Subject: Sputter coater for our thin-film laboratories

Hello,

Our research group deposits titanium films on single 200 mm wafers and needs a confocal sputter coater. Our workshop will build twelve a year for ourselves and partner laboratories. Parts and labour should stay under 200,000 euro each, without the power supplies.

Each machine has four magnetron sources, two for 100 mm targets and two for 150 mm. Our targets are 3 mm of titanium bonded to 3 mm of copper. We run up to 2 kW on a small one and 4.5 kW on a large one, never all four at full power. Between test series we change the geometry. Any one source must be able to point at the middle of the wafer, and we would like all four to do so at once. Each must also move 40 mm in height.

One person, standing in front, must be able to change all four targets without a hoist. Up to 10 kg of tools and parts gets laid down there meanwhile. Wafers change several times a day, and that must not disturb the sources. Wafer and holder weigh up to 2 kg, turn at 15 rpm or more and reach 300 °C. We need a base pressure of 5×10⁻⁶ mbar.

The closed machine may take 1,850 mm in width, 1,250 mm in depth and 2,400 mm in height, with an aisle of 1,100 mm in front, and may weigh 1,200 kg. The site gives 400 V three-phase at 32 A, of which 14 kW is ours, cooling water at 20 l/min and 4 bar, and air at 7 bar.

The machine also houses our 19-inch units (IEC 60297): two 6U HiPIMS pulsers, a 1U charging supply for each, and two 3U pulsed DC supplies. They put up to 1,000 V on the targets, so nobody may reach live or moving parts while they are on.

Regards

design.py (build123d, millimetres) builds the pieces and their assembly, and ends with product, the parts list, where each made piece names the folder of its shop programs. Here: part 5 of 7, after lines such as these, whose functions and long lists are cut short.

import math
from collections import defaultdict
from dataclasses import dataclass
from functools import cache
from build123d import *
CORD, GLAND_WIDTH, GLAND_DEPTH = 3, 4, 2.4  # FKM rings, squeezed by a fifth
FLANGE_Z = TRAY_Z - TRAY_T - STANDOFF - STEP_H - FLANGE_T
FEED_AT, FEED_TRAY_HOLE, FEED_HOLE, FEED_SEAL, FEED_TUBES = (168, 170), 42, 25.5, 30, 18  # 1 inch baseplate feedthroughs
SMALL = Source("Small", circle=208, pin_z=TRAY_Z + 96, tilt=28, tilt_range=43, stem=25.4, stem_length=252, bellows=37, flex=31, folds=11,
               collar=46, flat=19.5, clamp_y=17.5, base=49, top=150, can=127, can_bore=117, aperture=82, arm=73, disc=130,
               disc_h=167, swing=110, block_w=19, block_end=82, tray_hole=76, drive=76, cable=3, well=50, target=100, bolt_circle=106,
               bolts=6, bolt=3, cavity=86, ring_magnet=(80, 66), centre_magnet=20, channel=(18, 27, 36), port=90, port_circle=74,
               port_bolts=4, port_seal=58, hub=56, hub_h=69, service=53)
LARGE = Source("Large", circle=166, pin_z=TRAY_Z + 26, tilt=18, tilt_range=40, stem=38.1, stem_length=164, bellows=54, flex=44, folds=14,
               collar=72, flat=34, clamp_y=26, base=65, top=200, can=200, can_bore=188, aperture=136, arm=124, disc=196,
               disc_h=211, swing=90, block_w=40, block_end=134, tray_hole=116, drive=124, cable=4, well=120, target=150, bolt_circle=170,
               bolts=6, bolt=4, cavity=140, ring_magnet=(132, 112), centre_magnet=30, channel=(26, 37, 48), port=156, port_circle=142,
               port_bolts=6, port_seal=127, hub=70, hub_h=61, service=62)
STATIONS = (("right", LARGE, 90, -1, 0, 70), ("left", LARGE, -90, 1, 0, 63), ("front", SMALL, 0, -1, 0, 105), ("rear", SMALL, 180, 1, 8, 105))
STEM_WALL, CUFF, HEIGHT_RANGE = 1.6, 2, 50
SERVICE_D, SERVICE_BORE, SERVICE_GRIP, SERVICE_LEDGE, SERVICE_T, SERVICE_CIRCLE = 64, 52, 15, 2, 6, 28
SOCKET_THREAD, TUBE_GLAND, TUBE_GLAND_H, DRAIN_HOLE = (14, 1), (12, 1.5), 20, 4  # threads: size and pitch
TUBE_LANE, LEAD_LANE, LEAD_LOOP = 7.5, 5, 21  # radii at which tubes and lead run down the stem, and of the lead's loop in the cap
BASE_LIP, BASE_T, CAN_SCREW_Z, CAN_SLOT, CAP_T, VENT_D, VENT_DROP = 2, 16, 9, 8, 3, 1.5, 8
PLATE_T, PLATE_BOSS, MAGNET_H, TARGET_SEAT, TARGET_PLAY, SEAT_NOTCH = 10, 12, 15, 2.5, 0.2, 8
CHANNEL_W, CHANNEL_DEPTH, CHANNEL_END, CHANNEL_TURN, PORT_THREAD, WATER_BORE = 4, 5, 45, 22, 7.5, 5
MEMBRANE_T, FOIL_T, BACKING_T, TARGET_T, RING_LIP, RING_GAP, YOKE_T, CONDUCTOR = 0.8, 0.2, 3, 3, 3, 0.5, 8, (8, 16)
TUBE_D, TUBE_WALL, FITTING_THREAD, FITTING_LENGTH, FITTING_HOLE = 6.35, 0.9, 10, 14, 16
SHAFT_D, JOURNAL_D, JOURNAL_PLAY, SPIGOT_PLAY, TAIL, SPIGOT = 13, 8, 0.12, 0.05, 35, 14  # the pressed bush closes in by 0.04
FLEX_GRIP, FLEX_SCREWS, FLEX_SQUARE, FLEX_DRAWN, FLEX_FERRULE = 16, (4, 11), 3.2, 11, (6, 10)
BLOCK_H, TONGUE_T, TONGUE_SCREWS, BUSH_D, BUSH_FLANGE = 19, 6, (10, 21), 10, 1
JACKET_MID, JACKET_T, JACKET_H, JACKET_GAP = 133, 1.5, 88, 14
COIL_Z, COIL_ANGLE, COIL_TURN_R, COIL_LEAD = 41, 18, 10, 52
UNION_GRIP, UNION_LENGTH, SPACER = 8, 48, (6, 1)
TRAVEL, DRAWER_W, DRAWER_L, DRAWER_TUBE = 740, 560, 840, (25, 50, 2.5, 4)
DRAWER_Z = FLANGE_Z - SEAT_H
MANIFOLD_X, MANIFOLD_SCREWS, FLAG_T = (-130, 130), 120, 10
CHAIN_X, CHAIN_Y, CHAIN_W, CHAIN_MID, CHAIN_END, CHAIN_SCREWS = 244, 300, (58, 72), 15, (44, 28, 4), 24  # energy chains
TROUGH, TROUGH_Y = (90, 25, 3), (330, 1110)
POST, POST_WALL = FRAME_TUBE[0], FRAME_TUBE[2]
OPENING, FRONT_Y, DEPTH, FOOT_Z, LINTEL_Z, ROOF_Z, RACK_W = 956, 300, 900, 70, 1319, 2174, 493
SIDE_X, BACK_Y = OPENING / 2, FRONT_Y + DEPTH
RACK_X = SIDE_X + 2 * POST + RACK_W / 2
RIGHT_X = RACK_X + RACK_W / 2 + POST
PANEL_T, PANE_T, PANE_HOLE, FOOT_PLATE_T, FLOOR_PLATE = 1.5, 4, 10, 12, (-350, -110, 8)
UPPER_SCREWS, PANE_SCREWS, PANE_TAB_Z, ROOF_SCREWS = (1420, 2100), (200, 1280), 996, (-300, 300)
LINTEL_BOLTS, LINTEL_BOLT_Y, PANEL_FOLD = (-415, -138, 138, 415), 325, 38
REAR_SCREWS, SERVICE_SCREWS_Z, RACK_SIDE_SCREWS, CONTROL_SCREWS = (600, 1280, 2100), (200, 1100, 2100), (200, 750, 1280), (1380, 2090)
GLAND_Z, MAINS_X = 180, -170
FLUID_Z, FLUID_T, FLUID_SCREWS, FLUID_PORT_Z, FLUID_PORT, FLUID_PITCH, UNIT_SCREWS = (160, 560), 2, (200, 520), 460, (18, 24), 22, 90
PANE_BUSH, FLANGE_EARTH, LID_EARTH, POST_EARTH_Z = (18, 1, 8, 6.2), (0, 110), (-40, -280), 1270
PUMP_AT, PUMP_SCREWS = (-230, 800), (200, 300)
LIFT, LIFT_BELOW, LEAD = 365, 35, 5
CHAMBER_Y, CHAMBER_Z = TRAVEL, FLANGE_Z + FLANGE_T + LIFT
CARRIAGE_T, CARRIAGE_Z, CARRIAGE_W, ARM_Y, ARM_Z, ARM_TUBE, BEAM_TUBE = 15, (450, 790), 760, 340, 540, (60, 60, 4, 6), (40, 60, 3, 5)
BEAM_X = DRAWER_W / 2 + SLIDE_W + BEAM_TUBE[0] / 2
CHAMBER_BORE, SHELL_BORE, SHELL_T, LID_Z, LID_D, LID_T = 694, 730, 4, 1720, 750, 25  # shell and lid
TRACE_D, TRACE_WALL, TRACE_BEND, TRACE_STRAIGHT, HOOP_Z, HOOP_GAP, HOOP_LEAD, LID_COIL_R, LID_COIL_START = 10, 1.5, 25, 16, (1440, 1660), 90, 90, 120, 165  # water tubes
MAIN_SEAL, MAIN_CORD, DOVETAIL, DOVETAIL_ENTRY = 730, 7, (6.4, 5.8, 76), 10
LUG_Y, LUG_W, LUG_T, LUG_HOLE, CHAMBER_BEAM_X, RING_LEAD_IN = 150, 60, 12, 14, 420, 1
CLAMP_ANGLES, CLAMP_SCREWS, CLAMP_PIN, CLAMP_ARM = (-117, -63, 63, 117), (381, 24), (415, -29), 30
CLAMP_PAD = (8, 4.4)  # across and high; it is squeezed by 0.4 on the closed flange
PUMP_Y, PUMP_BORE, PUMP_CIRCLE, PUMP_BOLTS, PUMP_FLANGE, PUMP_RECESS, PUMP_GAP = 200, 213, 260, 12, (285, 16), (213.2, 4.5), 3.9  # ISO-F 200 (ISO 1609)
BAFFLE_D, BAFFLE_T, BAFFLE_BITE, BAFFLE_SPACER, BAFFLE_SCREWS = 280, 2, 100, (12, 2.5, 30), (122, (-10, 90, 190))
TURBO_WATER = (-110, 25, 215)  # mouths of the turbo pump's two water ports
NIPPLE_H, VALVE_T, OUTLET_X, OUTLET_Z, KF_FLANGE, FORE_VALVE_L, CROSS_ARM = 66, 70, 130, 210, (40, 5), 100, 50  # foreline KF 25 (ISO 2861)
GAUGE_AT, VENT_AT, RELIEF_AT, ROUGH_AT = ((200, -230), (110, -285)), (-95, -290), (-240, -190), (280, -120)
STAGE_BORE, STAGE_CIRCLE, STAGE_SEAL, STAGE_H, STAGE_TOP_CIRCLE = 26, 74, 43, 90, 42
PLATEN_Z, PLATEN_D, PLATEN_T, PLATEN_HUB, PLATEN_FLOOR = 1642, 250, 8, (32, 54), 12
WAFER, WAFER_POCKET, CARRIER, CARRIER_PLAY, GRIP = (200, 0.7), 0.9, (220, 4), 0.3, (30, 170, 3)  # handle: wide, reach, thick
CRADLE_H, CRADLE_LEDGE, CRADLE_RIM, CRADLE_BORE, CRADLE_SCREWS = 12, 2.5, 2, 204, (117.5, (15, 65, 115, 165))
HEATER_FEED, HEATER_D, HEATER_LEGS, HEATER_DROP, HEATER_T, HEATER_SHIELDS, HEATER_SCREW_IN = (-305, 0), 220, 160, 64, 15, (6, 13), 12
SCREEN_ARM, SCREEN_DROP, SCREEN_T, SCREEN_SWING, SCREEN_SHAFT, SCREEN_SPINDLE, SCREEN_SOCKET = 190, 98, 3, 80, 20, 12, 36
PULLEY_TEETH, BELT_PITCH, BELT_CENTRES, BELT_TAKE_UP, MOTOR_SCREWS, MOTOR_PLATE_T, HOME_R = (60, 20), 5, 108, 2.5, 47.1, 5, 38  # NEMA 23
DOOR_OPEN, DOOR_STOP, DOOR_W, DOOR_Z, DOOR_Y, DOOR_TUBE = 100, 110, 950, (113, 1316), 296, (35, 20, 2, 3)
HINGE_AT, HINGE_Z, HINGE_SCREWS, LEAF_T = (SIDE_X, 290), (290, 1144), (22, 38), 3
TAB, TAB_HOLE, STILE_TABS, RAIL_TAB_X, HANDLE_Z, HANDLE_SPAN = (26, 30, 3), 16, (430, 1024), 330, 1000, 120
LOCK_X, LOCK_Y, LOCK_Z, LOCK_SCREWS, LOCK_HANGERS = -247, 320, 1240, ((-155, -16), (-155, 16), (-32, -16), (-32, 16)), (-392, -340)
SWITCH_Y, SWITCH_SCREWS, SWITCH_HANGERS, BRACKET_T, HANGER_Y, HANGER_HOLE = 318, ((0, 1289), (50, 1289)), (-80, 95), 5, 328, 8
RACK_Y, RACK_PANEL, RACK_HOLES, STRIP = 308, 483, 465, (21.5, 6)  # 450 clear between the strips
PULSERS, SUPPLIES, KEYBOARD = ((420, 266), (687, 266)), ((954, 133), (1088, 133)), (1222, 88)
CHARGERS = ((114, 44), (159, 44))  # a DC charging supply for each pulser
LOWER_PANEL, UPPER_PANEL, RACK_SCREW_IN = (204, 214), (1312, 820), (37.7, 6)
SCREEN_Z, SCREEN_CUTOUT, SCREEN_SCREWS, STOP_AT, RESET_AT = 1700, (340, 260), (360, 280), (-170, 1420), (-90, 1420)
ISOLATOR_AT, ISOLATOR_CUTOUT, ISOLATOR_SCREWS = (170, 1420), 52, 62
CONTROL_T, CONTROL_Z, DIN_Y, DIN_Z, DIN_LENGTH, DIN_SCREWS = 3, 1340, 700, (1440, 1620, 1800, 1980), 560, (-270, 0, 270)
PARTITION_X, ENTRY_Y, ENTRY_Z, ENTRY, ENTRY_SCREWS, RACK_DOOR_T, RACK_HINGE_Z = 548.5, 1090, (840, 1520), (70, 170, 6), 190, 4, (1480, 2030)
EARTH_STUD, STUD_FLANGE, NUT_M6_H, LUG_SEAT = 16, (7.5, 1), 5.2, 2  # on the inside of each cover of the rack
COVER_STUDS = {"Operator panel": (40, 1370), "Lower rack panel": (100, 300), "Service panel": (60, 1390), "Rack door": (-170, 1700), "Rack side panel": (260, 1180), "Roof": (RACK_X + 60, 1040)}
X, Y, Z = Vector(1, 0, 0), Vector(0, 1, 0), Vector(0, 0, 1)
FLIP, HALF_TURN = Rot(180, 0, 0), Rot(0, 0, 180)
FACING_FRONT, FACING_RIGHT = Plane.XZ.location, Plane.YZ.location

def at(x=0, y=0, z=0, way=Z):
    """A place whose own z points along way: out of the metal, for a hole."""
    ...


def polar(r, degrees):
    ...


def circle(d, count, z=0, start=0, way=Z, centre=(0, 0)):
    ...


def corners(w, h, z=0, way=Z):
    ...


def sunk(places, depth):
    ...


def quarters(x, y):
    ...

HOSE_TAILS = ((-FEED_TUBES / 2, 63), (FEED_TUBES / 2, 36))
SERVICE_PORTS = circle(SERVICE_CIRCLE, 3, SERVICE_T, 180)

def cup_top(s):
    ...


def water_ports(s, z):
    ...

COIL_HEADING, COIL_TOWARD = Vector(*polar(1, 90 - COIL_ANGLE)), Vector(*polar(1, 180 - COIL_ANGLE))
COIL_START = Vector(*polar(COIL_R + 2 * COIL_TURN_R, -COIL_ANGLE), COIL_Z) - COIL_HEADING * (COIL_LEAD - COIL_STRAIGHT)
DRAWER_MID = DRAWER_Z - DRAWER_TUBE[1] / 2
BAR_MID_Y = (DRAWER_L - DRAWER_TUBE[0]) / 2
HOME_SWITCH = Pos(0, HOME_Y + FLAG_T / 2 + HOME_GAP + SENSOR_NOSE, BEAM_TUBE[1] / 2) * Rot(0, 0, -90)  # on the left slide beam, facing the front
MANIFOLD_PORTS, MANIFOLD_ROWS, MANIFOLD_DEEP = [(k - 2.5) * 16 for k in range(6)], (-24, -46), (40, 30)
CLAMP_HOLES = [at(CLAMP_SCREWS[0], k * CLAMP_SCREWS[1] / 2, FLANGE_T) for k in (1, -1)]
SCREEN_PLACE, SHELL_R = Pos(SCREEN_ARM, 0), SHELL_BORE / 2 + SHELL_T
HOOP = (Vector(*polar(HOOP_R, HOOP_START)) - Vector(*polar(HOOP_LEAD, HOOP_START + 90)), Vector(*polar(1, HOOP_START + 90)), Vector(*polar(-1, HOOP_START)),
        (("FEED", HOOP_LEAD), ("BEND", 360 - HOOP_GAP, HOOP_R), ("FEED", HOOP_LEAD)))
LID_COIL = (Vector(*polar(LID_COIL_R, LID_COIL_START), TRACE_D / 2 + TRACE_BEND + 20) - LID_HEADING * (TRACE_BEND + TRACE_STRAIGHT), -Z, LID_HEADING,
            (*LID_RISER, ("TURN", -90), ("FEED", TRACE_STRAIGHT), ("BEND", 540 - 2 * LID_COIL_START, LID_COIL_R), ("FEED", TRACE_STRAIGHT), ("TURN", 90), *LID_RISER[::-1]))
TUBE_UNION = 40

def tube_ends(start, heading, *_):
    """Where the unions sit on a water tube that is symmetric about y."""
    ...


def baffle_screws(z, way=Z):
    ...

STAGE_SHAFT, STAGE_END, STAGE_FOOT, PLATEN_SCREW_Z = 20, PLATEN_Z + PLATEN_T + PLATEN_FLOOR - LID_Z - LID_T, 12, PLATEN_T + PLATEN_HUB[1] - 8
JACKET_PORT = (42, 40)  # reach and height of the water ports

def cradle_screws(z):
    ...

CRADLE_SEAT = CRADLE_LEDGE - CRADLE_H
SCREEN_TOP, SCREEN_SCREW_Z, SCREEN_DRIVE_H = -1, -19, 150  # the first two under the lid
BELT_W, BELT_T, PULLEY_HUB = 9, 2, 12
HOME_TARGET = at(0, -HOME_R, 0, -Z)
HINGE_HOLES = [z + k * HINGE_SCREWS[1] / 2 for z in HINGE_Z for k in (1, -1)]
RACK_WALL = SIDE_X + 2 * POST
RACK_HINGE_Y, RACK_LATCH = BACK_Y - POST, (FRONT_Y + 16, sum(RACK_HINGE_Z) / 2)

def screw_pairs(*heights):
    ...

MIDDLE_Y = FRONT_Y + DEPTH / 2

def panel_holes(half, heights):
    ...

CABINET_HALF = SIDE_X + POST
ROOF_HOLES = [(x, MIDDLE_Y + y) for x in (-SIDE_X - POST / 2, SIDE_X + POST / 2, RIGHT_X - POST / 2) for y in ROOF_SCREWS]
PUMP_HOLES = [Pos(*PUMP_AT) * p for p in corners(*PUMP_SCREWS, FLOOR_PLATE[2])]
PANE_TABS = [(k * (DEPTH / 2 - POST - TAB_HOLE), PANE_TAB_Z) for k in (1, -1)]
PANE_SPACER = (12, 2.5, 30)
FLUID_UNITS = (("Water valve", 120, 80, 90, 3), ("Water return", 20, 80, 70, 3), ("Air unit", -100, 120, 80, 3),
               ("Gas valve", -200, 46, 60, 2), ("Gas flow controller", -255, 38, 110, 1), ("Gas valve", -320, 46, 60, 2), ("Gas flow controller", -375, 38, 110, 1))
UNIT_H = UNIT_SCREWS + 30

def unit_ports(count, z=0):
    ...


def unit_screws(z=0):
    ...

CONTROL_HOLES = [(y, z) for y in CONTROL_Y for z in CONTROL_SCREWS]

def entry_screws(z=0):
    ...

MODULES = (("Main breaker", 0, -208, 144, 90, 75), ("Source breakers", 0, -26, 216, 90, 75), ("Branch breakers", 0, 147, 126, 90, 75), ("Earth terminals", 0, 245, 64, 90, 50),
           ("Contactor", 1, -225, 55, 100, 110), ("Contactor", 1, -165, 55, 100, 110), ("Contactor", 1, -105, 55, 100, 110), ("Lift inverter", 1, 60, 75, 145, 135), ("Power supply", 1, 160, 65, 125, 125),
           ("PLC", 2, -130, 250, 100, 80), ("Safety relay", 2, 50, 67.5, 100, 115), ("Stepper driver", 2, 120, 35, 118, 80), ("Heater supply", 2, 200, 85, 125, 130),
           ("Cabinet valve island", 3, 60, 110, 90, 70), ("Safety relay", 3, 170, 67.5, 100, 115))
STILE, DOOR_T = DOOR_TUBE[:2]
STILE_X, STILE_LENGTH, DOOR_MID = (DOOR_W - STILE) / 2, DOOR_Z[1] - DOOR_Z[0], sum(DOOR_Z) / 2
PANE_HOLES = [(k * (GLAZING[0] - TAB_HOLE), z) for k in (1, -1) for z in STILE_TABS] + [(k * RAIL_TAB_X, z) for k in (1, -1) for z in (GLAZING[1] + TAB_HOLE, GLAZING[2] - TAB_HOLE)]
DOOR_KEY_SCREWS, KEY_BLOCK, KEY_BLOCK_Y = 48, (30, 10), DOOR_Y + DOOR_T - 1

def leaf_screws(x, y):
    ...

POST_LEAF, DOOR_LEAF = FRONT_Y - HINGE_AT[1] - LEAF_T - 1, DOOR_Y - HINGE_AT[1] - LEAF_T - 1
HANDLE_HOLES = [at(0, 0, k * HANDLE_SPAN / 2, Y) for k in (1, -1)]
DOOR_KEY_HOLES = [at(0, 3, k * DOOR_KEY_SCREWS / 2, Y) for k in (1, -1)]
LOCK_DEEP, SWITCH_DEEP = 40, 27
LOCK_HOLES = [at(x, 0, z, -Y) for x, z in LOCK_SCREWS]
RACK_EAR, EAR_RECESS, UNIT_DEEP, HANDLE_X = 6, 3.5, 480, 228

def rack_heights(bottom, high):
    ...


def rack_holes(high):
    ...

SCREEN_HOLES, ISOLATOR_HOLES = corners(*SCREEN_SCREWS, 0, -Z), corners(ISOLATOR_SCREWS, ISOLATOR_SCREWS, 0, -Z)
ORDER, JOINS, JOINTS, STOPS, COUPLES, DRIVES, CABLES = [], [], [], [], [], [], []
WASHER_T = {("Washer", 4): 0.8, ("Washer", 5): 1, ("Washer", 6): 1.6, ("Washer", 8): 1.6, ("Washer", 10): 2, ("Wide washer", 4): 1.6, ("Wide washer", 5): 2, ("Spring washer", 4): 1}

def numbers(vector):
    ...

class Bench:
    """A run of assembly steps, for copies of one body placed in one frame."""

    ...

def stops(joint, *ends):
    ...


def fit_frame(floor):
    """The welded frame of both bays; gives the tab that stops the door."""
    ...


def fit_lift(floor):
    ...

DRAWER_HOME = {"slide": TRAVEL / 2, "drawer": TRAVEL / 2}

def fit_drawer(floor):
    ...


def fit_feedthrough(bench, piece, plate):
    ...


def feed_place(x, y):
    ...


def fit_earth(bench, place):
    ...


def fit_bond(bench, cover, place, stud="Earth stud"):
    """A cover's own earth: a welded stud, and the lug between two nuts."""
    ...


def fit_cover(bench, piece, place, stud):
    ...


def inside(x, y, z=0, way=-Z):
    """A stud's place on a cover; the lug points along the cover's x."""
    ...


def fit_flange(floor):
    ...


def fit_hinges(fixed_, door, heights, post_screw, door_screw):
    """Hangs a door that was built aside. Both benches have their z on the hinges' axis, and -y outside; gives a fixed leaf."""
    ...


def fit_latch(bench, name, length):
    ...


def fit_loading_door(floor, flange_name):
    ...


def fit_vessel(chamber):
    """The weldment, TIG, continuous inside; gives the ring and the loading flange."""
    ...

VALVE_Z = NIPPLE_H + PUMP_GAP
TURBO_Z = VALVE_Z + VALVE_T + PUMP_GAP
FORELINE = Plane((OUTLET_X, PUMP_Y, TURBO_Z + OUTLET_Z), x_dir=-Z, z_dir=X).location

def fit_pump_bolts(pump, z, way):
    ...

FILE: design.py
def fit_chamber(floor):
    chamber = floor.aside("chamber", frame=Pos(0, CHAMBER_Y))
    ring, loading_flange = fit_vessel(chamber)
    chamber.put(f"O-ring {MAIN_SEAL - MAIN_CORD}x{MAIN_CORD}", Pos(0, 0, CHAMBER_Z + DOVETAIL[1] - MAIN_CORD / 2), way=-Z, travel=20, snap=ring)  # the cord is squeezed past the dovetail's lips

    lid, under = chamber.on(frame=Pos(0, 0, LID_Z + LID_T)), chamber.on(frame=Pos(0, 0, LID_Z))
    stage, pump = lid.on("substrate"), lid.on(frame=Pos(0, PUMP_Y))
    pump.put("Centring ring", Pos(0, 0, NIPPLE_H))
    pump.put("Gate valve", Pos(0, 0, VALVE_Z))
    fit_pump_bolts(pump, NIPPLE_H - PUMP_FLANGE[1], -Z)
    lid.put(f"O-ring {STAGE_SEAL - CORD}x{CORD}", Pos(0, 0, GLAND_DEPTH - CORD / 2), travel=20)
    lid.put("Stage feedthrough", travel=110)
    stage.put("Stage spindle", along=True)
    lid.cap_screws(6, 20, circle(STAGE_CIRCLE, 4, STAGE_FOOT, 45))
    port, drop = under.on(frame=Pos(0, PUMP_Y)), BAFFLE_SPACER[2] + BAFFLE_T
    port.put("Baffle spacer", *baffle_screws(0, -Z))
    port.put("Pump baffle", Pos(0, 0, -drop), way=-Z)
    port.cap_screws(6, 40, baffle_screws(-drop, -Z))
    under.put("Substrate heater", way=-Z, travel=110)
    under.cap_screws(6, 60, circle(HEATER_LEGS, 2, HEATER_SCREW_IN - HEATER_DROP, 90, -Z))
    holder = chamber.on("substrate", Pos(0, 0, PLATEN_Z))
    table = holder.aside("platen")
    table.put("Platen hub", weld=table.put("Platen"))
    cradle = table.put("Cradle", way=-Z)
    table.screw("Countersunk screw", 5, 16, cradle_screws(PLATEN_T))
    holder.add(table, -Z, 60)
    holder.put("Set screw M6x6", at(STAGE_SHAFT / 2 + 5, 0, PLATEN_SCREW_Z, X), travel=PLATEN_D, then=Z * -500)
    carrier = holder.aside("wafer carrier", frame=Pos(0, 0, CRADLE_SEAT + CARRIER[1]))
    wafer_ring = carrier.put("Wafer ring")
    carrier.put("Carrier handle", Pos(0, 0, -CARRIER[1]), way=-Y, weld=wafer_ring)
    carrier.put("Wafer", Pos(0, 0, -WAFER_POCKET), rests=wafer_ring)
    holder.add(carrier, path=[[0, 0, CRADLE_RIM + 1], [0, -600, 0]])  # through the loading port
    JOINS.append([wafer_ring, cradle, "rests"])
    over = lid.on(frame=SCREEN_PLACE)
    over.put(f"O-ring {STAGE_SEAL - CORD}x{CORD}", Pos(0, 0, GLAND_DEPTH - CORD / 2), travel=20)
    actuator = [over.put("Screen drive", travel=80), over.on("substrate shutter").put("Screen spindle", along=True)]
    over.cap_screws(6, 20, circle(STAGE_CIRCLE, 4, STAGE_FOOT, 45))
    screen = under.aside("substrate shutter", "substrate shutter", SCREEN_PLACE)
    shaft = screen.put("Screen shaft")
    screen.put("Substrate shutter", Pos(0, 0, -SCREEN_DROP - SCREEN_T), way=-Z, weld=shaft)
    under.add(screen, -Z)
    Bench(screen.body, screen.frame, under.steps).screw("Set screw", 5, 12, [at(SCREEN_SHAFT / 2, 0, SCREEN_SCREW_Z, X)])  # set with thread lock
    for x, y in GAUGE_AT:
        fit_feedthrough(lid.on(frame=Pos(x, y)), "Vacuum gauge", LID_T)
    for piece, place in (("Heater feedthrough", HEATER_FEED), ("Vent valve", VENT_AT), ("Relief valve", RELIEF_AT), ("Roughing valve", ROUGH_AT)):
        fit_feedthrough(lid.on(frame=Pos(*place)), piece, LID_T)
    fit_earth(lid, at(*LID_EARTH))

    gear = lid.on(frame=Pos(0, 0, STAGE_H))
    motor = gear.on(frame=Pos(0, -BELT_CENTRES))
    stepper = motor.put("Stage motor")
    rotor = motor.on("stage rotor").put("Stage motor rotor", along=True)
    gear.put("Motor plate")
    gear.cap_screws(4, 12, circle(STAGE_TOP_CIRCLE, 4, MOTOR_PLATE_T, 45))
    motor.on_washers("Cap screw", 4, 12, corners(MOTOR_SCREWS, MOTOR_SCREWS, MOTOR_PLATE_T))
    gear.put("Home sensor", Pos(0, -HOME_R), way=-Z, travel=10)
    wheel, loop = gear.aside("stage pulley", "substrate", Pos(0, 0, 10)), gear.aside("stage belt", frame=Pos(0, 0, 10))
    pulleys = [wheel.put("Stage pulley")]
    wheel.screw("Button screw", 4, 8, [HOME_TARGET])
    belt = loop.put("Stage belt", Pos(0, 0, 2))
    pulleys.append(loop.on("stage rotor").put("Motor pulley", Pos(0, -BELT_CENTRES), way=Y, then=Z * 30))
    for group, shaft_end, bore in ((wheel, gear.on("substrate"), 12), (loop, motor.on("stage rotor"), 8)):
        gear.add(group, travel=60)
        shaft_end.screw("Set screw", 4, 5, [at(bore / 2 + 5, 0, 10 + BELT_W + 4 + PULLEY_HUB / 2, X)])
    floor.add(chamber, path=[[0, 0, 120], [0, -950, 0]])

    hung = floor.on(frame=Pos(0, CHAMBER_Y))
    lugs = quarters(CHAMBER_BEAM_X, LUG_Y)
    hung.on_washers("Hex bolt", 10, 65, [at(*p, LINTEL_Z + POST + LUG_T) for p in lugs])
    hung.put("Nut M10", *(at(*p, LINTEL_Z, -Z) for p in lugs), travel=20)
    pump = hung.on(frame=Pos(0, PUMP_Y, LID_Z + LID_T + TURBO_Z))
    pump.put("Centring ring", Pos(0, 0, -PUMP_GAP))
    last = pump.put("Turbo pump")
    fit_pump_bolts(pump, PUMP_FLANGE[1], Z)
    for piece, z in (("Foreline valve", 0), ("Foreline cross", FORE_VALVE_L), ("Foreline gauge", FORE_VALVE_L + 2 * CROSS_ARM)):
        last = hung.put(piece, Pos(0, 0, LID_Z + LID_T) * FORELINE * Pos(0, 0, z), travel=20, clamp=last)
    fit_loading_door(floor, loading_flange)
    for k, angle in enumerate(CLAMP_ANGLES, 1):
        clamp = hung.on(frame=Pos(0, 0, CHAMBER_Z) * Rot(0, 0, angle))
        arm = clamp.on(f"clamp {k}", Pos(CLAMP_PIN[0], 0, CLAMP_PIN[1]))
        clamp.put("Clamp frame", way=X, travel=40, then=Z * -120)
        parts = [clamp.put("Clamp cylinder", along=True), arm.put("Clamp arm", along=True)]
        arm.put("Clamp pad", at(0, 0, CLAMP_PAD[0] / 2 - CLAMP_ARM, -X), along=True)
        clamp.cap_screws(6, 20, sunk(CLAMP_HOLES, -6), Y * math.copysign(80, math.tan(math.radians(angle))))
        arm.joint(f"clamp {k}", "hinge", "frame", Y, range=[0, 90], after={**DRAWER_HOME, "lift": LIFT})
        DRIVES.append({"joint": f"clamp {k}", "by": parts, "rated": 12, "peak": 25, "speed": 90})  # 480 N on a 25 lever; the peak is the toggle's

    stage.joint("substrate", "hinge", "frame", point=(0, 0, STAGE_H / 2))
    motor.on("stage rotor").joint("stage rotor", "hinge", "frame")
    screen.joint("substrate shutter", "hinge", "frame", -Z, (0, 0, LID_T), range=[0, SCREEN_SWING])
    COUPLES.append({"follows": "stage rotor", "drive": "substrate", "between": pulleys[::-1], "belt": belt})
    DRIVES.append({"joint": "substrate", "by": [stepper, rotor], "rated": 2, "peak": 3.5, "speed": 120})
    DRIVES.append({"joint": "substrate shutter", "by": actuator, "rated": 3, "peak": 4, "speed": 60})


def fit_interlocks(floor):
    for piece, deep, hangers, drop in (("Lock bracket", LOCK_Y + LOCK_DEEP, LOCK_HANGERS, 20), ("Switch bracket", SWITCH_Y + SWITCH_DEEP, SWITCH_HANGERS, 2)):
        floor.put(piece, Pos(0, deep + BRACKET_T) * FACING_FRONT, way=-Z, travel=drop, then=Y * -100)
        floor.on_washers("Button screw", 5, 12, [at(x, HANGER_Y, LINTEL_Z - BRACKET_T, -Z) for x in hangers], washer="Wide washer")
    lock = floor.on(frame=Pos(LOCK_X, LOCK_Y, LOCK_Z))
    lock.put("Door lock", way=-Y)
    lock.put("Door lock cover", along=True)
    lock.put("Door lock head", along=True)
    lock.cap_screws(5, 45, LOCK_HOLES)
    floor.put("Flange switch", Pos(0, SWITCH_Y), way=-Y)
    floor.cap_screws(4, 30, [at(x, SWITCH_Y + 5, z, -Y) for x, z in SWITCH_SCREWS])

def fit_door(floor, door_stop):
    swung = Pos(*HINGE_AT) * Rot(0, 0, DOOR_OPEN) * Pos(-HINGE_AT[0], -HINGE_AT[1])
    door, y = floor.aside("door", "door", swung), DOOR_Y + DOOR_T / 2
    stiles = {1: door.put("Hinge stile", Pos(STILE_X, y, DOOR_MID))}
    rails = door.put("Door rail", Pos(0, y, DOOR_Z[0] + STILE / 2), Pos(0, y, DOOR_Z[1] - STILE / 2), way=-X, weld=stiles[1])
    stiles[-1] = door.put("Handle stile", Pos(-STILE_X, y, DOOR_MID), way=-X, weld=rails)
    door.put("Door sleeve", *(at(HINGE_AT[0] - HINGE_SCREWS[0], DOOR_Y, z, Y) for z in HINGE_HOLES), weld=stiles[1])
    door.put("Door sleeve", *(Pos(-STILE_X, DOOR_Y, HANDLE_Z) * p for p in HANDLE_HOLES), weld=stiles[-1])
    glass = DOOR_Y + 4
    for x, z in PANE_HOLES:
        on_stile = abs(x) != RAIL_TAB_X
        pointing = 90 + 90 * math.copysign(1, x) if on_stile else math.copysign(90, DOOR_MID - z)
        door.put("Door tab", Pos(x, glass + PANE_T + TAB[2], z) * FACING_FRONT * Rot(0, 0, pointing) * Pos(-TAB_HOLE, 0), way=Y, weld=stiles[math.copysign(1, x)] if on_stile else rails[z > DOOR_MID])
    key = door.on(frame=Pos(LOCK_X, KEY_BLOCK_Y, LOCK_Z))
    key.put("Key block", way=Y, weld=rails[1])
    door.put("Door pane", Pos(0, glass + PANE_T) * FACING_FRONT)
    bushes = [at(x, glass, z, -Y) for x, z in PANE_HOLES]
    door.put("Pane bush", *bushes)
    door.screw("Button screw", 6, 12, sunk(bushes, -PANE_BUSH[1]))
    door.put("Dome nut M6", *(at(x, glass + PANE_T + TAB[2], z, Y) for x, z in PANE_HOLES), travel=15)
    handle = door.on(frame=Pos(-STILE_X, DOOR_Y, HANDLE_Z))
    handle.put("Door handle", way=-Y)
    handle.screw("Button screw", 6, 30, sunk(HANDLE_HOLES, -DOOR_T))
    key.put("Door key", way=Y)
    key.screw("Button screw", 4, 10, DOOR_KEY_HOLES)
    leaves = []
    for z in HINGE_Z:
        hinge = door.on(frame=Pos(*HINGE_AT, z))
        hinge.put("Hinge door leaf", way=-Y)
        leaves.append(Bench("frame", Pos(*HINGE_AT, z), door.steps).put("Hinge fixed leaf", along=True))
        hinge.screw("Countersunk screw", 6, 30, leaf_screws(-HINGE_SCREWS[0], DOOR_LEAF))
        hinge.put("Dome nut M6", *(p * at(z=-LEAF_T - 1 - DOOR_T, way=-Z) for p in leaf_screws(-HINGE_SCREWS[0], DOOR_LEAF)), travel=15)
    floor.add(door, -Y)
    floor.screw("Countersunk screw", 6, 12, [Pos(*HINGE_AT, z) * p for z in HINGE_Z for p in leaf_screws(HINGE_SCREWS[0], POST_LEAF)])
    floor.on("door").joint("door", "hinge", "frame", point=(*HINGE_AT, HINGE_Z[1]), range=[-DOOR_OPEN, DOOR_STOP - DOOR_OPEN], after=DRAWER_HOME, holds_by="hand")
    stops("door", (-DOOR_OPEN, stiles[-1], door_stop), (DOOR_STOP - DOOR_OPEN, stiles[1], leaves[0]))


POST_EARTH = Plane((RACK_X - RACK_W / 2, BACK_Y - POST / 2, POST_EARTH_Z), x_dir=Z, z_dir=X).location


def fit_entry(wall, z, t):
    wall.put("Cable entry", Pos(ENTRY_Y, z, t))
    wall.screw("Button screw", 4, 8, [Pos(ENTRY_Y, z) * p for p in entry_screws()])


def fit_rack(floor):
    rack = floor.on(frame=Pos(RACK_X, RACK_Y))
    fit_entry(floor.on(frame=Pos(PARTITION_X, 0) * FACING_RIGHT), ENTRY_Z[0], PANEL_T)
    fit_earth(floor, POST_EARTH)
    for piece, units in (("Charging supply", CHARGERS), ("Pulser", PULSERS), ("Pulsed DC supply", SUPPLIES), ("Keyboard drawer", [KEYBOARD])):
        for bottom, high in units:
            rack.put(piece, Pos(0, 0, bottom), way=-Y, travel=UNIT_DEEP + 20)
            rack.put("Rack screw", *(Pos(0, 0, bottom) * p for p in sunk(rack_holes(high), EAR_RECESS)), travel=20)
            if piece == "Pulser":
                rack.put("Pulser front", Pos(0, 0, bottom), way=-Y)
                rack.put("Pulser handle", *(Pos(k * HANDLE_X, -RACK_EAR - 6, bottom + high / 2) for k in (1, -1)), along=True)
    face = rack.on(frame=FACING_FRONT)
    for piece, unit in (("Lower rack panel", LOWER_PANEL), ("Operator panel", UPPER_PANEL)):
        fit_cover(face, piece, Location(), inside(*COVER_STUDS[piece]))
        face.put("Rack screw", *(at(k * RACK_HOLES / 2, z, 2) for k in (1, -1) for z in rack_heights(*unit)), travel=20)
    face.put("Touch screen", Pos(0, SCREEN_Z, 2))
    face.screw("Button screw", 4, 8, [Pos(0, SCREEN_Z) * p for p in SCREEN_HOLES])
    face.put("Main isolator", Pos(*ISOLATOR_AT, 2), travel=90)
    face.screw("Button screw", 4, 8, [Pos(*ISOLATOR_AT) * p for p in ISOLATOR_HOLES])
    for piece, place in (("Stop button", STOP_AT), ("Reset button", RESET_AT)):
        face.put(piece, Pos(*place, 2))
        face.put("Stop button nut", at(*place, 0, -Z))

    controls = floor.aside("controls", frame=Pos(RACK_WALL, 0) * FACING_RIGHT)
    controls.put("Control panel")
    for row, z in enumerate(DIN_Z):
        rail = controls.put("DIN rail", Pos(DIN_Y, z, CONTROL_T))
        controls.screw("Button screw", 4, 6, [at(DIN_Y + x, z, CONTROL_T + 1) for x in DIN_SCREWS])
        for name, _, x, *_ in (m for m in MODULES if m[1] == row):
            controls.put(name, Pos(DIN_Y + x, z, CONTROL_T), way=X, travel=DIN_LENGTH, clamp=rail)  # they slide on from the end of the rail; the clip is not drawn
    fit_entry(controls, ENTRY_Z[1], CONTROL_T)
    floor.add(controls, path=[[20, 0, 0], [0, 950, 0]])
    floor.on(frame=controls.frame).screw("Button screw", 5, 10, [at(y, z, CONTROL_T) for y, z in CONTROL_HOLES])
    services = floor.aside("service panel", frame=Pos(RACK_X, BACK_Y + PANEL_T) * FACING_FRONT)
    fit_bond(services, services.put("Service panel"), inside(*COVER_STUDS["Service panel"], PANEL_T, Z))
    services.put("Mains gland", at(MAINS_X, GLAND_Z, 0, -Z))
    services.put("Feedthrough nut", at(MAINS_X, GLAND_Z, PANEL_T))
    floor.add(services, Y)
    floor.on(frame=services.frame).screw("Button screw", 5, 10, [at(x, z, 0, -Z) for x, z in panel_holes(RACK_W / 2 + POST, SERVICE_SCREWS_Z)])

    axis = Pos(RIGHT_X + FRONT_Y - HINGE_AT[1], RACK_HINGE_Y) * Rot(0, 0, 90)
    door = floor.aside("rack door", "rack door", axis)
    leaf = door.put("Rack door", Pos(0, FRONT_Y - HINGE_AT[1]) * FACING_FRONT)
    fit_bond(door, leaf, Pos(0, FRONT_Y - HINGE_AT[1]) * FACING_FRONT * inside(*COVER_STUDS["Rack door"]), "Door earth stud")
    nose = fit_hinges(floor.on(frame=axis), door, RACK_HINGE_Z, 12, 16)
    door.put("Nut M6", *(at(-HINGE_SCREWS[0], FRONT_Y - HINGE_AT[1], z, Y) for z in screw_pairs(*RACK_HINGE_Z)), travel=15)
    fit_latch(floor.on(frame=Pos(RIGHT_X, *RACK_LATCH) * FACING_RIGHT), "rack latch", 12)
    door.joint("rack door", "hinge", "frame", point=(0, 0, RACK_HINGE_Z[0]), range=[0, DOOR_STOP], after={"rack latch": 90}, holds_by="hand")
    stops("rack door", (0, leaf, "Front corner post-1"), (DOOR_STOP, leaf, nose))


REAR_FACE = Pos(0, BACK_Y) * HALF_TURN * FACING_FRONT


def fit_panels(floor):
    floor.put("Upper front panel", Plane((0, FRONT_Y - PANEL_T, 0), x_dir=X, z_dir=Y).location, way=-Y, travel=100)
    floor.screw("Button screw", 5, 10, [at(x, FRONT_Y - PANEL_T, z, -Y) for x, z in panel_holes(CABINET_HALF, UPPER_SCREWS)])
    floor.screw("Button screw", 6, 55, [at(x, LINTEL_BOLT_Y, LINTEL_Z + POST + PANEL_T) for x in LINTEL_BOLTS])
    for piece, drop in (("Washer M6", 0), ("Nut M6", WASHER_T["Washer", 6]), ("Dome nut M6", WASHER_T["Washer", 6] + NUT_M6_H)):
        floor.put(piece, *(at(x, LINTEL_BOLT_Y, LINTEL_Z - drop, -Z) for x in LINTEL_BOLTS), travel=20)
    fluids = floor.aside("fluid panel", frame=REAR_FACE)
    fluids.put("Fluid panel")
    for name, x, *_ in FLUID_UNITS:
        fluids.put(name, Pos(x, FLUID_PORT_Z, FLUID_T))
        fluids.screw("Button screw", 5, 10, [Pos(x, FLUID_PORT_Z) * p for p in unit_screws()])
    floor.add(fluids, Y)
    floor.screw("Button screw", 5, 10, [REAR_FACE * at(x, z, FLUID_T) for x, z in panel_holes(CABINET_HALF, FLUID_SCREWS)])
    left, right = Pos(-CABINET_HALF, MIDDLE_Y) * HALF_TURN * FACING_RIGHT, Pos(RIGHT_X, MIDDLE_Y) * FACING_RIGHT
    floor.put("Pane spacer", *(left * at(x, z, -PANE_SPACER[2]) for x, z in PANE_TABS))
    for piece, place, t, holes in (("Upper side panel", left, PANEL_T, panel_holes(DEPTH / 2, UPPER_SCREWS)),
                                   ("Side pane", left, PANE_T, panel_holes(DEPTH / 2, PANE_SCREWS)),
                                   ("Rear panel", REAR_FACE, PANEL_T, panel_holes(CABINET_HALF, REAR_SCREWS)),
                                   ("Rack side panel", right, PANEL_T, panel_holes(DEPTH / 2, RACK_SIDE_SCREWS)),
                                   ("Roof", Pos(0, 0, ROOF_Z), PANEL_T, ROOF_HOLES)):
        if piece in COVER_STUDS:
            fit_cover(floor, piece, place, inside(*COVER_STUDS[piece]))
        else:
            floor.put(piece, place)
        seats = [place * at(x, y, t) for x, y in holes]
        if piece == "Side pane":
            on_tabs = [place * at(x, y, t) for x, y in PANE_TABS]
            floor.put("Pane bush", *seats, *on_tabs)
            floor.screw("Button screw", 6, 45, sunk(on_tabs, -PANE_BUSH[1]))
            floor.put("Dome nut M6", *(place * at(x, y, -PANE_SPACER[2] - TAB[2], -Z) for x, y in PANE_TABS), travel=15)
            seats = sunk(seats, -PANE_BUSH[1])
        floor.screw("Button screw", 5, 10, seats)


def fit_machine():
    floor = Bench("frame", steps=ORDER)
    door_stop = fit_frame(floor)
    fit_lift(floor)
    floor.put("Backing pump", Pos(*PUMP_AT, FOOT_Z + POST + FLOOR_PLATE[2]), travel=20, then=X * -500)
    floor.on_washers("Cap screw", 8, 20, [Pos(0, 0, FOOT_Z + POST + 10) * p for p in PUMP_HOLES])
    fit_chamber(floor)
    fit_interlocks(floor)
    fit_drawer(floor)
    sources = fit_flange(floor)
    fit_rack(floor)
    fit_door(floor, door_stop)
    fit_panels(floor)
    return sources


# ---------------------------------------------------------------- cables, hoses and flexible shafts

BLACK, GREY, BLUE, CLEAR, STEEL_HOSE, EARTH = "black rubber", "grey plastic", "#1f6fd0 plastic", "white plastic", "stainless steel", "#a8c020 plastic"
FRAME, CARRIAGE, SLIDE, DRAWER = Bench("frame"), Bench("carriage"), Bench("slide"), Bench("drawer")
# The ties and ducts that hold the runs to the frame are left out
HOSE_D, UNDER_Z, LOOP_Y, LOOP_Z, DUCT_Z, CHASE_X = 10, 584, 1142, 200, 1385, 533  # runs behind the covers
CHAIN_TOP, CHAIN_LOW = DRAWER_Z - DRAWER_TUBE[1] - CHAIN_MID, ARM_Z + ARM_TUBE[1] / 2 + TROUGH[2] + CHAIN_MID
WATER_MAIN, WATER_LOOP = 16, (20, 90)  # the loops of the two water mains hang this far behind and below the others
PHASES, PHASE_CORE = 3, 5  # single cores of 6 mm2 between the main breaker and the source breakers
FLUIDS, ELECTRICS = -1, 1  # the side of each energy chain
# The jacket hoses on their way forward between the heads, for the right source: x, y, z
HOSE_WAYS = {1: ((-3, 5, 1052), (22, -62, 1040), (68, -112, 1031), (110, -145, 1020), (142, -162, 997)),
             -1: ((16, 0, 1000), (25, -62, 1006), (60, -108, 1005), (103, -138, 997), (150, -155, 974))}
HOSE_LOOP = ((62, -142), (0, -148), (-85, -120), (-136, -40), (-118, 62))  # round the head, in the plane of its union
FLEX_BOW = ((8, -9, 110), (22, -6, 77), (11, 0, 52))  # from the shutter drive
TAKEN = defaultdict(int)


def cable(d, finish, through):
    CABLES.append({"d": d, "finish": finish, "through": [[body, numbers(p), numbers(way.normalized())] for body, p, way in through]})


def flowing(d, finish, first, *spots, last):
    """A hose through its spots; first and last: the way it runs at its ends."""
    ways = [Vector(first), *((b[1] - a[1]).normalized() + (c[1] - b[1]).normalized() for a, b, c in zip(spots, spots[1:], spots[2:])), Vector(last)]
    cable(d, finish, [(*spot, way) for spot, way in zip(spots, ways)])


def rounded(d, corners):
    """Straight runs between corners, which are rounded to five diameters where the runs allow."""
    legs = [b[1] - a[1] for a, b in zip(corners, corners[1:])]
    room = [leg.length * (0.95 if k in (0, len(legs) - 1) else 0.49) for k, leg in enumerate(legs)]
    through = [(*corners[0], legs[0])]
    for k, (body, p) in enumerate(corners[1:-1]):
        before, after = legs[k].normalized(), legs[k + 1].normalized()
        back = min(5 * d * max(math.tan(math.radians(before.get_angle(after)) / 2), 0.4), *room[k:k + 2])
        through += [(body, p - before * back, before), (body, p + after * back, after)]
    return through + [(*corners[-1], legs[-1])]


def lead(d, finish, *corners):
    cable(d, finish, rounded(d, corners))


def fixed(*points):
    return [FRAME.spot(*p) for p in points]


def next_of(name):
    TAKEN[name] += 1
    return TAKEN[name] - 1


def terminal(name, copy=0):
    """The way to the next free terminal on the front of a module."""
    _, row, x, w, h, deep = [m for m in MODULES if m[0] == name][copy]
    k, columns = next_of((name, copy)), max(int(w // 16), 1)
    y, z = DIN_Y + x + 16 * (k % columns - (columns - 1) / 2), DIN_Z[row] - h / 2 + 24 + 14 * (k // columns)
    return fixed((RACK_WALL + 220 + 9 * (next_of("duct") % 14), y, z), (RACK_WALL + CONTROL_T + deep, y, z))


def to_end(d, last, end):
    """Inside the rack: level, then up or down, to an end."""
    turn_in = end[0][1]
    return [*fixed((turn_in.X, last.Y, last.Z)), *fixed((turn_in.X, last.Y, turn_in.Z)) * (abs(last.Z - turn_in.Z) > 10 * d), *end]


def through_entry(d, last, end):
    """From the chase behind the partition, through the next free place of a cable entry."""
    upper = last.Z > LINTEL_Z
    k = next_of(("entry", upper))
    hole = Vector(CHASE_X, ENTRY_Y + 2 + 11 * (k % 5 - 2), ENTRY_Z[upper] + 17 * (k // 5 - 4))
    return [*fixed(tuple(hole)), *to_end(d, hole, end)]


def to_rack(d, finish, corners, end):
    lead(d, finish, *corners, *through_entry(d, corners[-1][1], end))


def link(d, finish, start, end):
    lead(d, finish, *start[::-1], *end)


def unit_socket(unit, from_above=False):
    x, y, z = RACK_X - 150 + 80 * next_of(unit), RACK_Y + UNIT_DEEP, unit[0] + unit[1] / 2
    behind = y + 110 + 12 * (next_of("unit") % 8)
    return fixed(*[(x, behind, CONTROL_Z + 20)] * from_above, (x, behind, z), (x, y, z))


def fluid_port(name, k, rise, copy=0):
    """The way to an elbow of the fluid panel, from above (rise 1) or below."""
    _, x, _, _, ports = [u for u in FLUID_UNITS if u[0] == name][copy]
    return tuple((REAR_FACE * Pos(x, FLUID_PORT_Z + rise * FLUID_PORT[0] / 2) * unit_ports(ports, -14)[k]).position)


def from_lug(lug, rise):
    return [lug.spot(22, 0, 3.5), lug.spot(55, 0, 3.5), lug.spot(55, 0, rise)]


def isolator(k):
    x, z = RACK_X + ISOLATOR_AT[0] + 12 * k, ISOLATOR_AT[1] + 12 * k
    return fixed((x, RACK_Y + 400 + 60 * k, z), (x, RACK_Y + 68, z))


def chain_bend(x):
    """Round the bend of an energy chain, which travels half as far as the drawer."""
    y, r = CHAIN_Y - CHAIN_END[0] / 2 - 8, (CHAIN_TOP - CHAIN_LOW) / 2
    return [(*SLIDE.spot(x, y, CHAIN_TOP), -Y), (*SLIDE.spot(x, y - r, CHAIN_LOW + r), -Z), (*SLIDE.spot(x, y, CHAIN_LOW), Y)]


def lift_loop(d, x, end):
    """From the carriage's rear through a hanging loop for the lift's stroke: up to an elbow of the fluid panel, or into the rack."""
    k = next_of("loop")
    behind, below = WATER_LOOP if d == WATER_MAIN else (0, 0)
    y, low = LOOP_Y + d / 2 + behind, LOOP_Z + 6 * k - below
    down = [CARRIAGE.spot(x, y, CHAIN_LOW), *fixed((x, y, low))]
    if isinstance(end, tuple):
        return down + fixed((end[0], end[1], low), end)
    up = fixed((SIDE_X - 22, y, low), (SIDE_X - 22, y, 600 + 6 * k), (CHASE_X, y, 600 + 6 * k))
    return down + up + through_entry(d, up[-1][1], end)


def trunk(d, finish, corners, end):
    """On from under the drawer through an energy chain, fluids on one side and electrics on the other, and along its trough to the lift's loop."""
    side = FLUIDS if isinstance(end, tuple) else ELECTRICS
    x = side * CHAIN_X - CHAIN_W[0] / 2 + 1 + TAKEN["chain", side] + d / 2
    TAKEN["chain", side] += d + 1
    y = CHAIN_Y + CHAIN_END[0] / 2 + 55
    into = [*corners, DRAWER.spot(x, y, CHAIN_TOP - 120), DRAWER.spot(x, y, CHAIN_TOP), DRAWER.spot(x, CHAIN_Y, CHAIN_TOP)]
    cable(d, finish, rounded(d, into) + chain_bend(x) + rounded(d, [CARRIAGE.spot(x, sum(TROUGH_Y) / 2, CHAIN_LOW), *lift_loop(d, x, end)]))


def lay_chains():
    """Each chain is drawn as its two side bands"""
    for x in (side * CHAIN_X + k * sum(CHAIN_W) / 4 for side in (FLUIDS, ELECTRICS) for k in (1, -1)):
        ends = DRAWER.spot(x, CHAIN_Y - CHAIN_END[0] / 2, CHAIN_TOP), CARRIAGE.spot(x, (sum(TROUGH_Y) - CHAIN_END[0]) / 2, CHAIN_LOW)
        cable(7, "black plastic", [(*ends[0], -Y), *chain_bend(x), (*ends[1], Y)])


def under_drawer(start, x, y, z):
    """From a spot under the flange, below all plugs, to a point at the drawer's rear."""
    k = next_of("under")
    level, rise = UNDER_Z + 4 * (k % 4), y - 45 - 9 * (k % 3)
    return [(start[0], Vector(start[1].X, start[1].Y, level)), DRAWER.spot(x, rise, level), DRAWER.spot(x, rise, z), DRAWER.spot(x, y, z)]


def to_port(d, finish, corners, which, before=()):
    """which: 0 for the valve island, 1 for the water manifold; before: its way up to the first corner."""
    k = next_of(("port", which))
    port = MANIFOLD_X[which] + MANIFOLD_PORTS[k // 2], BAR_MID_Y - MANIFOLD_DEEP[which] - 8, DRAWER_Z - DRAWER_TUBE[1] + MANIFOLD_ROWS[k % 2]
    cable(d, finish, [*before, *rounded(d, [*corners, *under_drawer(corners[-1], *port)])])


def off_drawer(d, finish, start, end):
    k = next_of("off drawer")
    side, level = FLUIDS if isinstance(end, tuple) else ELECTRICS, UNDER_Z + 4 * (k % 4)
    trunk(d, finish, [start, (start[0], Vector(start[1].X, start[1].Y, level)), DRAWER.spot(side * (90 + 9 * k), 270, level)], end)


def lay_source(s, side, unit, post, head, shutter, drive, square, bottom):
    tail, up = s.base - TONGUE_T - TAIL, shutter.way(Z)
    bow = [(post.body, drive.spot(x, side * y, z)[1]) for x, y, z in FLEX_BOW] if s is SMALL else []
    flowing(s.cable, STEEL_HOSE, -Vector(up), shutter.spot(0, 0, tail), *bow, square.spot(0, 0, FLEX_FERRULE[1]), last=-Z)

    under, stem_end, neck_top = s.base + cup_top(s), -s.flex - CUFF - s.stem_length, s.base + BASE_T

    def down_the_stem(x, y, z, lane):
        """Two equal arcs lead from the cathode into the neck; a water tube's radius is 36 in the small head and 74 in the large."""
        start, end = Vector(x, y, under + z), Vector(*lane, neck_top)
        chord = (end - start).normalized()
        middle = (*head.spot(*(start + end) / 2), Vector(head.way(Z - chord * 2 * chord.Z)))
        down = Vector(head.way(-Z))
        return [(*head.spot(*start), down), middle, (*head.spot(*end), down), (*head.spot(*lane, s.flex), down), (*post.spot(*lane, -s.flex), -Z), (*post.spot(*lane, stem_end), -Z)]

    socket, *glands = (p.position for p in SERVICE_PORTS)
    middle = stem_end - (s.service - SERVICE_GRIP) / 2
    loop = [(*post.spot(*polar(LEAD_LOOP, a), middle + (360 - a) / 45), Vector(post.way(Vector(*polar(1, a + 90), -0.06)))) for a in (250, 305, 360, 415, 470)]
    cable(4, CLEAR, [*down_the_stem(0, 0, -PLATE_BOSS - YOKE_T - CONDUCTOR[1], (-LEAD_LANE, 0)), *loop, (*bottom.spot(socket.X, socket.Y, SERVICE_T), -Z)])
    off_drawer(8, BLACK, bottom.spot(socket.X, socket.Y, -32), unit_socket(unit))
    for fitting, angle, p in zip(water_ports(s, -PLATE_BOSS - FITTING_LENGTH), (CHANNEL_END, -CHANNEL_END), glands[::-1]):  # PFA 6 x 4, in one length from the cathode to the manifold
        inside = [*down_the_stem(*fitting.position, polar(TUBE_LANE, angle)), (*bottom.spot(p.X, p.Y, SERVICE_T), -Z)]
        to_port(6, CLEAR, [bottom.spot(p.X, p.Y, -TUBE_GLAND_H)], 1, inside)
    for y in (-7, 7):
        to_port(4, BLACK, [drive.spot(32, y, -85), drive.spot(54, y, -85)], 0)


def lay_jacket(side, head):
    """Both hoses go round the outside and the back of the head, and come forward to the feedthrough."""
    feed = DRAWER.on(frame=feed_place(-side * FEED_AT[0], -FEED_AT[1]))
    for level, (x, top) in zip((1, -1), HOSE_TAILS):
        plane = head.on(frame=Pos(0, 0, JACKET_MID + level * COIL_Z))
        start = COIL_START - COIL_HEADING * (UNION_LENGTH - UNION_GRIP)
        loop = [plane.spot(side * px, py, 0) for px, py in ((start.X, start.Y), *HOSE_LOOP)]
        ahead = [DRAWER.spot(-side * px, py, pz) for px, py, pz in HOSE_WAYS[level]]
        flowing(HOSE_D, STEEL_HOSE, plane.way(Vector(-side * COIL_HEADING.X, -COIL_HEADING.Y)), *loop, *ahead, feed.spot(x, 0, top), last=-Z)
        to_port(6, BLACK, [feed.spot(x * 0.7, 0, -57)], 1)


def lay_drawer(sources):
    for (name, s, _, side, *_), unit in zip(STATIONS, PULSERS + SUPPLIES):
        lay_source(s, side, unit, **sources[name])
        if s is LARGE:
            lay_jacket(side, sources[name]["head"])
    for source in sources.values():
        to_port(3, GREY, [source["drive"].spot(0, 0, -122)], 0)
    for copy, k in enumerate((1, -1)):
        off_drawer(6, STEEL_HOSE, DRAWER.on(frame=feed_place(k * FEED_AT[0], FEED_AT[1])).spot(0, 0, -57), fluid_port("Gas valve", 0, -1, copy))
    mains = ((6, BLUE, fluid_port("Air unit", 0, -1)), (7, GREY, terminal("PLC")), (WATER_MAIN, BLUE, fluid_port("Water valve", 0, -1)), (WATER_MAIN, BLUE, fluid_port("Water return", 0, -1)))
    y, z = BAR_MID_Y - 8, DRAWER_Z - DRAWER_TUBE[1] - 76
    for (d, finish, end), x in zip(mains, (x + k for x in MANIFOLD_X for k in (-20, 20))):
        trunk(d, finish, [DRAWER.spot(x, y, z), DRAWER.spot(x, y, CHAIN_TOP - 120)], end)
    trunk(5, GREY, [DRAWER.spot(MANIFOLD_X[1], y, z + 14), DRAWER.spot(MANIFOLD_X[1], y, CHAIN_TOP - 120)], terminal("PLC"))  # flow switches
    trunk(5, EARTH, from_lug(DRAWER.on(frame=at(*FLANGE_EARTH, FLANGE_Z, -Z)), 200), terminal("Earth terminals"))
    home = CARRIAGE.on(frame=Pos(-BEAM_X, CHAMBER_Y, DRAWER_MID) * HOME_SWITCH)
    y = home.point(-38, 0, 6)[1]
    lead(4, GREY, home.spot(-8, 0, 6), home.spot(-38, 0, 6), CARRIAGE.spot(-BEAM_X, y, 680), CARRIAGE.spot(-BEAM_X, y - 55, 680), CARRIAGE.spot(150, y - 55, 640), *lift_loop(4, 190, terminal("PLC")))
    lay_chains()

def lay_fluids():
    """The chamber's water goes in series through the turbo pump, the stage's jacket, the lid coil and both hoops."""
    chamber, lid = FRAME.on(frame=Pos(0, CHAMBER_Y)), FRAME.on(frame=Pos(0, CHAMBER_Y, LID_Z + LID_T))

    def off_tube(bench, shape, k, run):
        return [bench.on(frame=tube_ends(*shape)[k]).spot(0, 0, TUBE_UNION + z) for z in (0, run)]

    def down_the_back(name):
        x, y, z = fluid_port(name, 1, 1)
        return fixed((x, BACK_Y - 55, LINTEL_Z + 80), (x, BACK_Y - 55, LINTEL_Z - 30), (x, y, LINTEL_Z - 100), (x, y, z))

    (reach, high), (lower, upper) = JACKET_PORT, (chamber.on(frame=Pos(0, 0, z)) for z in HOOP_Z)
    supply, front = down_the_back("Water valve"), off_tube(upper, HOOP, 1, 36)
    (x, y, z), aside, over = TURBO_WATER, -175, TURBO_Z + 60
    back = lid.spot(supply[0][1].X, BACK_Y - 55 - CHAMBER_Y, over)
    inlet, outlet = ([lid.spot(aside, PUMP_Y + k * y, over), lid.spot(aside, PUMP_Y + k * y, TURBO_Z + z), lid.spot(x, PUMP_Y + k * y, TURBO_Z + z)] for k in (1, -1))
    lead(10, BLUE, *supply[:0:-1], back, *inlet)
    lead(10, BLUE, *outlet[::-1], lid.spot(aside, 0, over), lid.spot(aside, 0, high), lid.spot(-reach, 0, high))
    right, left = off_tube(lid, LID_COIL, 1, 55), off_tube(lid, LID_COIL, 0, 55)
    lead(10, BLUE, lid.spot(reach, 0, high), lid.spot(reach + 38, 0, high), lid.spot(reach + 38, 0, right[1][1].Z - LID_Z - LID_T), *right[::-1])
    lead(10, BLUE, *left, *fixed((front[1][1].X, front[1][1].Y, left[1][1].Z)), *front[::-1])
    lead(10, BLUE, *off_tube(upper, HOOP, 0, 36), *off_tube(lower, HOOP, 0, 36)[::-1])
    out, z = off_tube(lower, HOOP, 1, 36), HOOP_Z[0] - 65
    lead(10, BLUE, *out, *fixed((out[1][1].X, out[1][1].Y, z)), chamber.spot(-385, -330, z + 20), chamber.spot(-440, 0, z + 40), chamber.spot(-385, 385, z + 24), *down_the_back("Water return"))

    for k, (d, finish, port, end) in enumerate(((8, BLUE, ("Air unit", 1, 1), ("Cabinet valve island",)), (5, GREY, ("Air unit", 2, 1), ("Safety relay",)),
                                                (4, GREY, ("Water valve", 2, 1), ("PLC",)), (4, GREY, ("Water return", 2, 1), ("PLC",)),
                                                *((4, GREY, (name, port, 1, copy), ("PLC",)) for name, port in (("Gas valve", 1), ("Gas flow controller", 0)) for copy in (0, 1)))):
        (x, y, z), level = fluid_port(*port), FLUID_Z[1] + 9 * k
        to_rack(d, finish, fixed((x, y, z), (x, y, level), (SIDE_X - 60, y, level), (SIDE_X - 20, BACK_Y - 56, level), (CHASE_X, BACK_Y - 56, level)), terminal(*end))
    outside = FRAME.on(frame=REAR_FACE * Pos(0, FLUID_PORT_Z - UNIT_H / 2, FLUID_T + 20))
    for (_, valve, *_), (_, meter, width, *_) in (FLUID_UNITS[3:5], FLUID_UNITS[5:]):
        lead(6, STEEL_HOSE, outside.spot(meter - width / 2, 20, 0), outside.spot(meter - width / 2 - 20, 20, 0), outside.spot(meter - width / 2 - 20, -60, 0), outside.spot(valve, -60, 0), outside.spot(valve, -20, 0))

    fore = lid.on(frame=FORELINE * Pos(0, 0, FORE_VALVE_L + CROSS_ARM))
    (x, y), z = ROUGH_AT, TURBO_Z + OUTLET_Z
    lead(25, BLACK, lid.spot(x, y + CROSS_ARM, CROSS_ARM), lid.spot(x, 40, CROSS_ARM), lid.spot(x, 40, z), fore.spot(0, -CROSS_ARM, 0))
    (px, py), corner = PUMP_AT, (19 - SIDE_X, BACK_Y - 70)
    lead(25, BLACK, fore.spot(0, CROSS_ARM, 0), lid.spot(x, corner[1] - CHAMBER_Y, z),
         *fixed((*corner, LID_Z + LID_T + z), (*corner, 500), (corner[0], py - 110, 500), (px, py - 110, 500), (px, py - 110, FOOT_Z + POST + FLOOR_PLATE[2] + 285)))
